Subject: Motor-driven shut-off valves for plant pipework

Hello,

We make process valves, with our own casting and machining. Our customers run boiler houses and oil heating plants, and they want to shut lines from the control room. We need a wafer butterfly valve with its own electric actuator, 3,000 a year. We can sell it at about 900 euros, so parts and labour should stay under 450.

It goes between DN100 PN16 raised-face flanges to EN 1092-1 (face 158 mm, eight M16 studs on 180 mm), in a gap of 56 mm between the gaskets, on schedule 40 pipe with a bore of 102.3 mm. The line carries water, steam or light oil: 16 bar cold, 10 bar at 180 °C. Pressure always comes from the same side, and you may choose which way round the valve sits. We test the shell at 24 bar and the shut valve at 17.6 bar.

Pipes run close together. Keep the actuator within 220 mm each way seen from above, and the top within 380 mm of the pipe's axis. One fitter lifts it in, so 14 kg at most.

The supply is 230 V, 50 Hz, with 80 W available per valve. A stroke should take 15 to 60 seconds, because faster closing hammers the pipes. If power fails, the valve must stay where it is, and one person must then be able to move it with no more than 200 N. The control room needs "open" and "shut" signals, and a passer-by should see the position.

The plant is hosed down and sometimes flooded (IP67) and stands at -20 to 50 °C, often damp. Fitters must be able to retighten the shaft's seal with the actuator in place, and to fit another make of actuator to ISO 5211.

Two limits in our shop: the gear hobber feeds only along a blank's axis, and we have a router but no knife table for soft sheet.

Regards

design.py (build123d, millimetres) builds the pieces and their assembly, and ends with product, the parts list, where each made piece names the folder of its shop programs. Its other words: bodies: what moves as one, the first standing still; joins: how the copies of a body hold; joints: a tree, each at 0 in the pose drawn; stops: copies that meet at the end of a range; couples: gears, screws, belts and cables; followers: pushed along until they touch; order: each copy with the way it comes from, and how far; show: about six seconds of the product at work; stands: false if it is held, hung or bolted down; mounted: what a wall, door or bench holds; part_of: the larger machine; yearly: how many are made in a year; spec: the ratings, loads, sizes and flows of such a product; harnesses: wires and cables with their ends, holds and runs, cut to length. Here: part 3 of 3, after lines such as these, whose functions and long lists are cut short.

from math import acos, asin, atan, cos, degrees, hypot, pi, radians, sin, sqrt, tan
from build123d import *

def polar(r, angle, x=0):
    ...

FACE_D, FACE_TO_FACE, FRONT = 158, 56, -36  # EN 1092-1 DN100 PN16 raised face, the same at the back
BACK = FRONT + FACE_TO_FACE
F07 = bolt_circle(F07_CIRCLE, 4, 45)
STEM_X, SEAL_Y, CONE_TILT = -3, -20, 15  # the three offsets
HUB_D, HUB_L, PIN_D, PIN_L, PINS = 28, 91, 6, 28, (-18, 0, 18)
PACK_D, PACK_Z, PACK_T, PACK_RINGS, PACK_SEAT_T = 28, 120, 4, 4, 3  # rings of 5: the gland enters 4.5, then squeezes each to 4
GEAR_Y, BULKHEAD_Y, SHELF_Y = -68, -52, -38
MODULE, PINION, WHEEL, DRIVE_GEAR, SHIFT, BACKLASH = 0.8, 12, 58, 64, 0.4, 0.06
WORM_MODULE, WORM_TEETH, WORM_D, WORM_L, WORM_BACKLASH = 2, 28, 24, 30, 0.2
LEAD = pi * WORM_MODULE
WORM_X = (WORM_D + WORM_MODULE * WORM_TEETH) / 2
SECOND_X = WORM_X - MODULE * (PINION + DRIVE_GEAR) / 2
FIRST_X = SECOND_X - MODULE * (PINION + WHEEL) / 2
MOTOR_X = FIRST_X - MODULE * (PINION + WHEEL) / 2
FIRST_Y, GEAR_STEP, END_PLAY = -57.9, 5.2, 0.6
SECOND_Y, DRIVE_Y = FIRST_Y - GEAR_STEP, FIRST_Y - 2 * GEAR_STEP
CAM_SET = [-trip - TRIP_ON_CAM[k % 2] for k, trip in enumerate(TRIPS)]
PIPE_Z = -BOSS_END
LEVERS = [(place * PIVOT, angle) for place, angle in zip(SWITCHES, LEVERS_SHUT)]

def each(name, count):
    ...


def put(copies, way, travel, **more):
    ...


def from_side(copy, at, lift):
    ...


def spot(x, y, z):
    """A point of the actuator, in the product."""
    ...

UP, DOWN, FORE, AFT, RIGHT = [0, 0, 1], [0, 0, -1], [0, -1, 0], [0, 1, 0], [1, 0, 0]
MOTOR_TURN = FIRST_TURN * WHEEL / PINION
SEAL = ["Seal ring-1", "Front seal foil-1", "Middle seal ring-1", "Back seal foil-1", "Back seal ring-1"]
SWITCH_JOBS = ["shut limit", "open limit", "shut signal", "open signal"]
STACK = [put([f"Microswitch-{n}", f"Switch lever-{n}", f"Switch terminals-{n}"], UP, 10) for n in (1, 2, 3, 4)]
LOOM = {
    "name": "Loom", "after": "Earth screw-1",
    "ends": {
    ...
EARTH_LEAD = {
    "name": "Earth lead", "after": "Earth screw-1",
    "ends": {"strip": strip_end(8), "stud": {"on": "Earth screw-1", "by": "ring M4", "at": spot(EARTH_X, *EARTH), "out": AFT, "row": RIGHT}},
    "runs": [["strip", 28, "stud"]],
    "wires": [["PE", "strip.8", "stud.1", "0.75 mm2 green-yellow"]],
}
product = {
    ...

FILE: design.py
    "joins": [
        # The spring pin is drawn at its hole's size, and is sold larger
        *[[bush, "Body-1", "press"] for bush in each("Stem bush", 2)], ["Seal pin-1", "Disc-1", "press"],
        *[[*pair, "glue"] for pair in zip(SEAL, SEAL[1:])],  # phenolic resin, cured in a press
        *[[pin, piece, "press"] for pin in each("Disc pin", 3) for piece in ("Disc-1", "Stem-1")],
        *[[copy, "Housing-1", "press"] for copy in ("Lower bush-1", "End plug-1", "Second axle-1", "Plate dowel-1", *each("Deck dowel", 2))],
        *[[ring, "Worm-1", "press"] for ring in each("Bearing inner ring", 2)],
        *[[f"Cluster pinion-{n}", f"Cluster gear-{n}", "press"] for n in (1, 2)],
        ["Spring pin-1", "Worm-1", "press"], ["Spring pin-1", "Drive gear-1", "press"], ["First axle-1", "Motor plate-1", "press"],
        ["Upper bush-1", "Deck-1", "press"], ["Lip seal-1", "Gear cover-1", "press"], ["Wrench clip-1", "Hex wrench-1", "clamp"],
        ["Override cap-1", "Gear cover-1", "press"],  # stretched over the nozzle; a hand pulls it off, and it hangs by its tab
        # Thread lock of a grade that a key undoes
        *[[screw, "Motor-1", "glue"] for screw in each("Motor screw", 4)], *[[screw, "Housing-1", "glue"] for screw in each("Plate screw", 4) + each("Deck screw", 4)],
        *[[screw, cam, "glue"] for screw, cam in zip(each("Cam set screw", 4), each("Cam", 4))], ["Dial screw-1", "Output shaft-1", "glue"],
    ],
    "joints": [
        {"name": "motor", "type": "hinge", "on": "frame", "moves": "rotor", "at": spot(MOTOR_X, BULKHEAD_Y, 0), "axis": AFT, "range": [0, MOTOR_TURN]},
        {"name": "first gear", "type": "hinge", "on": "frame", "moves": "first gear", "at": spot(FIRST_X, FIRST_Y, 0), "axis": FORE},
        {"name": "second gear", "type": "hinge", "on": "frame", "moves": "second gear", "at": spot(SECOND_X, SECOND_Y, 0), "axis": AFT},
        {"name": "worm", "type": "hinge", "on": "frame", "moves": "worm", "at": spot(WORM_X, 0, 0), "axis": FORE},
        {"name": "valve", "type": "hinge", "on": "frame", "moves": "disc", "at": [0, 0, PIPE_Z], "axis": UP, "range": [0, 90]},
        *[{"name": job, "type": "hinge", "on": "frame", "moves": job, "at": list(place.position), "axis": DOWN, "range": [-angle, 10.5 - angle]}
          for job, (place, angle) in zip(SWITCH_JOBS, LEVERS)],
    ],
    "stops": [{"joint": "valve", "at": 0, "between": ["Seal ring-1", "Body-1"]}, {"joint": "valve", "at": 90, "between": ["Worm wheel-1", "Stop screw-2"]}],
    "couples": [
        {"follows": "first gear", "drive": "motor", "ratio": PINION / WHEEL, "between": ["Cluster gear-1", "Motor pinion-1"]},
        {"follows": "second gear", "drive": "first gear", "ratio": PINION / WHEEL, "between": ["Cluster gear-2", "Cluster pinion-1"]},
        {"follows": "worm", "drive": "second gear", "ratio": PINION / DRIVE_GEAR, "between": ["Drive gear-1", "Cluster pinion-2"]},
        {"follows": "valve", "drive": "worm", "ratio": 1 / WORM_TEETH, "between": ["Worm wheel-1", "Worm-1"]},
    ],
    "followers": [{"joint": job, "between": [f"Switch lever-{k + 1}", f"Cam-{k + 1}"], "toward": -1} for k, job in enumerate(SWITCH_JOBS)],
    "harnesses": [LOOM, EARTH_LEAD],
    "order": [
        {"put": ["Body-1"]}, put("Stem bush-1", UP, 25), put("Stem bush-2", DOWN, 25),
        {"group": "seal", "steps": [{"put": SEAL[:1]}, *[put(ply, AFT, 10) for ply in SEAL[1:]]]},
        # The retainer's screws go in loose, and are tightened once the pinned disc has centred the seal in its seat
        {"group": "disc", "steps": [{"put": ["Disc-1"]}, put("Seal pin-1", FORE, 25), put("Seal gasket-1", FORE, 25), put("@seal", FORE, 25),
                                    put("Retainer-1", FORE, 25), put(each("Retainer washer", 6), FORE, 15), put(each("Retainer screw", 6), FORE, 35)]},
        put("@disc", AFT, 90), put(each("Thrust washer", 2), AFT, 40), put("Stem-1", UP, 230),
        {"put": each("Disc pin", 3), "path": [[PIN_L + 2, 0, 0], [0, 40, 0]]}, put("Packing seat-1", UP, 105),
        *[put(ring, UP, 100) for ring in each("Packing ring", PACK_RINGS)],
        put(each("Gland stud", 2), UP, 80), put("Gland-1", UP, 80), put(each("Gland washer", 2), UP, 55), put(each("Gland nut", 2), UP, 55),
        put("Stem circlip-1", UP, 30), put("Yoke-1", UP, 80), put(each("Yoke bolt", 4), DOWN, 32),
        *[from_side(copy, at, 14) for name in ("Yoke washer", "Yoke nut") for copy, at in zip(each(name, 4), F07)], put("Coupling-1", UP, 20),
        {"group": "output", "steps": [{"put": ["Output shaft-1"]}, put("Output O-ring-1", DOWN, 10), put("Wheel key-1", RIGHT, 15)]},
        {"group": "motor", "steps": [{"put": ["Motor-1", "Motor pinion-1"]}, put("Motor plate-1", FORE, 20), put(each("Motor screw", 4), FORE, 20),
                                     put("First axle-1", FORE, 15)]},
        {"group": "deck", "steps": [
            {"put": ["Deck-1"]}, put("Upper bush-1", DOWN, 15),
            put(["Capacitor-1", "Heater-1"], UP, 40), put(["Capacitor screw-1", *each("Heater screw", 2)], UP, 45)]},
        {"group": "switches", "steps": [{"put": ["Insulator-1"]}, *STACK[:2], put("Switch barrier-1", UP, 10), *STACK[2:], put(each("Switch screw", 2), UP, 35)]},
        *[{"group": f"stop {n}", "steps": [{"put": [f"Stop screw-{n}"]}, put(f"Stop lock nut-{n}", FORE, 80),
                                           put([f"Stop sealing washer-{n}", f"Stop sealing lip-{n}"], FORE, 80)]} for n in (1, 2)],
        *[{"group": f"cluster {n}", "steps": [{"put": [f"Cluster gear-{n}"]}, put(f"Cluster pinion-{n}", FORE, 10)]} for n in (1, 2)],
        {"group": "gear cover", "steps": [{"put": ["Gear cover-1"]}, put("Lip seal-1", FORE, 12)]},
        {"group": "top cover", "steps": [{"put": ["Top cover-1"]}, put("Window gasket-1", UP, 10), put("Window-1", UP, 10), put("Bezel-1", UP, 10),
                                         put(each("Bezel screw", 4), UP, 18)]},
        {"group": "actuator", "steps": [
            {"put": ["Housing-1"]}, put("Lower bush-1", UP, 100),
            # A drift through the plug's hole backs the rear inner ring, and then the worm, so that no press goes through the balls
            put(["Bearing inner ring-1", "Bearing outer ring-1"], FORE, 140),
            # The shaft comes from below, so that its O-ring enters by the lead-in and never passes the bush
            put("@output", DOWN, 135), put("Worm wheel-1", UP, 115), put("Wheel circlip-1", UP, 70),
            put("Worm-1", FORE, 140, lead=LEAD, at=spot(WORM_X, 0, 0)), put(["Bearing inner ring-2", "Bearing outer ring-2"], FORE, 60),
            put("Bearing shim-1", FORE, 50), put("End plug-1", AFT, 10), put("@stop 1", AFT, 80), put("@stop 2", AFT, 80),
            # The motor's leads are drawn up out of the barrel as it goes in
            put(["Second axle-1", "Plate dowel-1"], FORE, 55), put("@motor", FORE, 140), put(each("Plate screw", 4), FORE, 55),
            put(["Gear washer-1", "Gear spacer-1"], FORE, 45), put("@cluster 1", FORE, 45), put("@cluster 2", FORE, 40), put("Drive gear-1", FORE, 30),
            put("Spring pin-1", RIGHT, 65), put(each("Deck dowel", 2), UP, 65), put("@deck", UP, 60), put(each("Deck screw", 4), UP, 70),
            put("Shaft thrust washer-1", UP, 50), put("Shaft shim-1", UP, 50), put("Shaft circlip-1", UP, 45),
            *[step for n in (1, 2, 3, 4) for step in (
                {"group": f"cam {n}", "steps": [{"put": [f"Cam-{n}"]}, put(f"Cam set screw-{n}", [*polar(-1, CAM_SET[n - 1]), 0], 8)]}, put(f"@cam {n}", UP, 45))],
            {"put": ["@switches"], "path": [[4, 0, 0], [0, 0, 50]]}, put(each("Insulator washer", 2), UP, 50), put(each("Insulator screw", 2), UP, 55),
            put("Dial-1", UP, 10), put("Dial screw-1", UP, 15),
            put(["Terminal strip-1", "Terminal tubes-1", "Terminal screws-1"], RIGHT, 35), put(each("Strip screw", 2), RIGHT, 40),
            put("Earth washer-1", RIGHT, 35), put("Earth screw-1", RIGHT, 35), put(each("Cable gland", 2), AFT, 30),
            put("Gear gasket-1", FORE, 35), put("@gear cover", FORE, 35), put(each("Gear cover screw", 6), FORE, 40),
            put("Override cap-1", FORE, 12), put("Tab screw-1", FORE, 18),
            put("Top gasket-1", UP, 40), put("@top cover", UP, 40), put(each("Top cover screw", 4), UP, 55),
            put("Terminal gasket-1", RIGHT, 10), put("Terminal cover-1", RIGHT, 10), put(each("Terminal cover screw", 4), RIGHT, 30),
            put("Wrench clip-1", AFT, 20), put("Clip washer-1", AFT, 20), put("Clip screw-1", AFT, 25), put("Hex wrench-1", [-1, 0, 0], 75)]},
        put("@actuator", UP, 25),  # both shut; stops, cams and dial are then set with the top cover off
        *[from_side(copy, (x, -y), -21) for name in ("Actuator washer", "Actuator bolt") for copy, (x, y) in zip(each(name, 4), F07)],
    ],
    "show": [{"move": {"motor": MOTOR_TURN}, "seconds": 3, "steady": True}, {"move": {"motor": 0}, "seconds": 3, "steady": True}],
    "stands": False, "mounted": ["Body-1"], "part_of": "pipeline",
    "spec": {
        "size": [192, 192, 450], "grams": 11900,
        # PN16 is 16 bar when cold and 12.5 at 200 C; IP67 holds once a cable or a plug is clamped in each gland
        "volts": 230, "watts": 65, "ip": 67, "hot": {"Heater-1": 70}, "bar": 16, "range_c": [-29, 200], "meets": ["water", "steam", "oil"],
        "wetted": ["Body-1", "Disc-1", "Seal pin-1", *SEAL, "Seal gasket-1", "Retainer-1", *each("Retainer washer", 6), *each("Retainer screw", 6), "Stem-1",
                   *each("Disc pin", 3), *each("Stem bush", 2), *each("Thrust washer", 2), "Packing seat-1", "Packing ring-1"],
        "mates": [["Body-1", "EN 1092-1 DN100 PN16 raised face", [-STEM_X, FRONT, PIPE_Z], FORE],
                  ["Body-1", "EN 1092-1 DN100 PN16 raised face", [-STEM_X, BACK, PIPE_Z], AFT],
                  ["Body-1", "PCD 180"], ["Yoke-1", "PCD 70"], ["Housing-1", "PCD 70"]],
        "work": [{"drive": "motor", "by": "motor", "out": "valve", "travel": 90, "newtons": 140000, "rated": 150}],
        "loads": [{"in": "Body-1", "bar": 16}, {"joint": "valve", "newton_metres": 140}],
        # In from the stem's side, where pressure helps to seat the disc
        "flows": [{"of": "water", "bar": 16, "in": [30, BACK - 2, PIPE_Z], "out": [54, FRONT + 2, PIPE_Z],
                   "open": {"motor": MOTOR_TURN}, "shut": {"motor": 0}, "bore": 30}],
    },
}
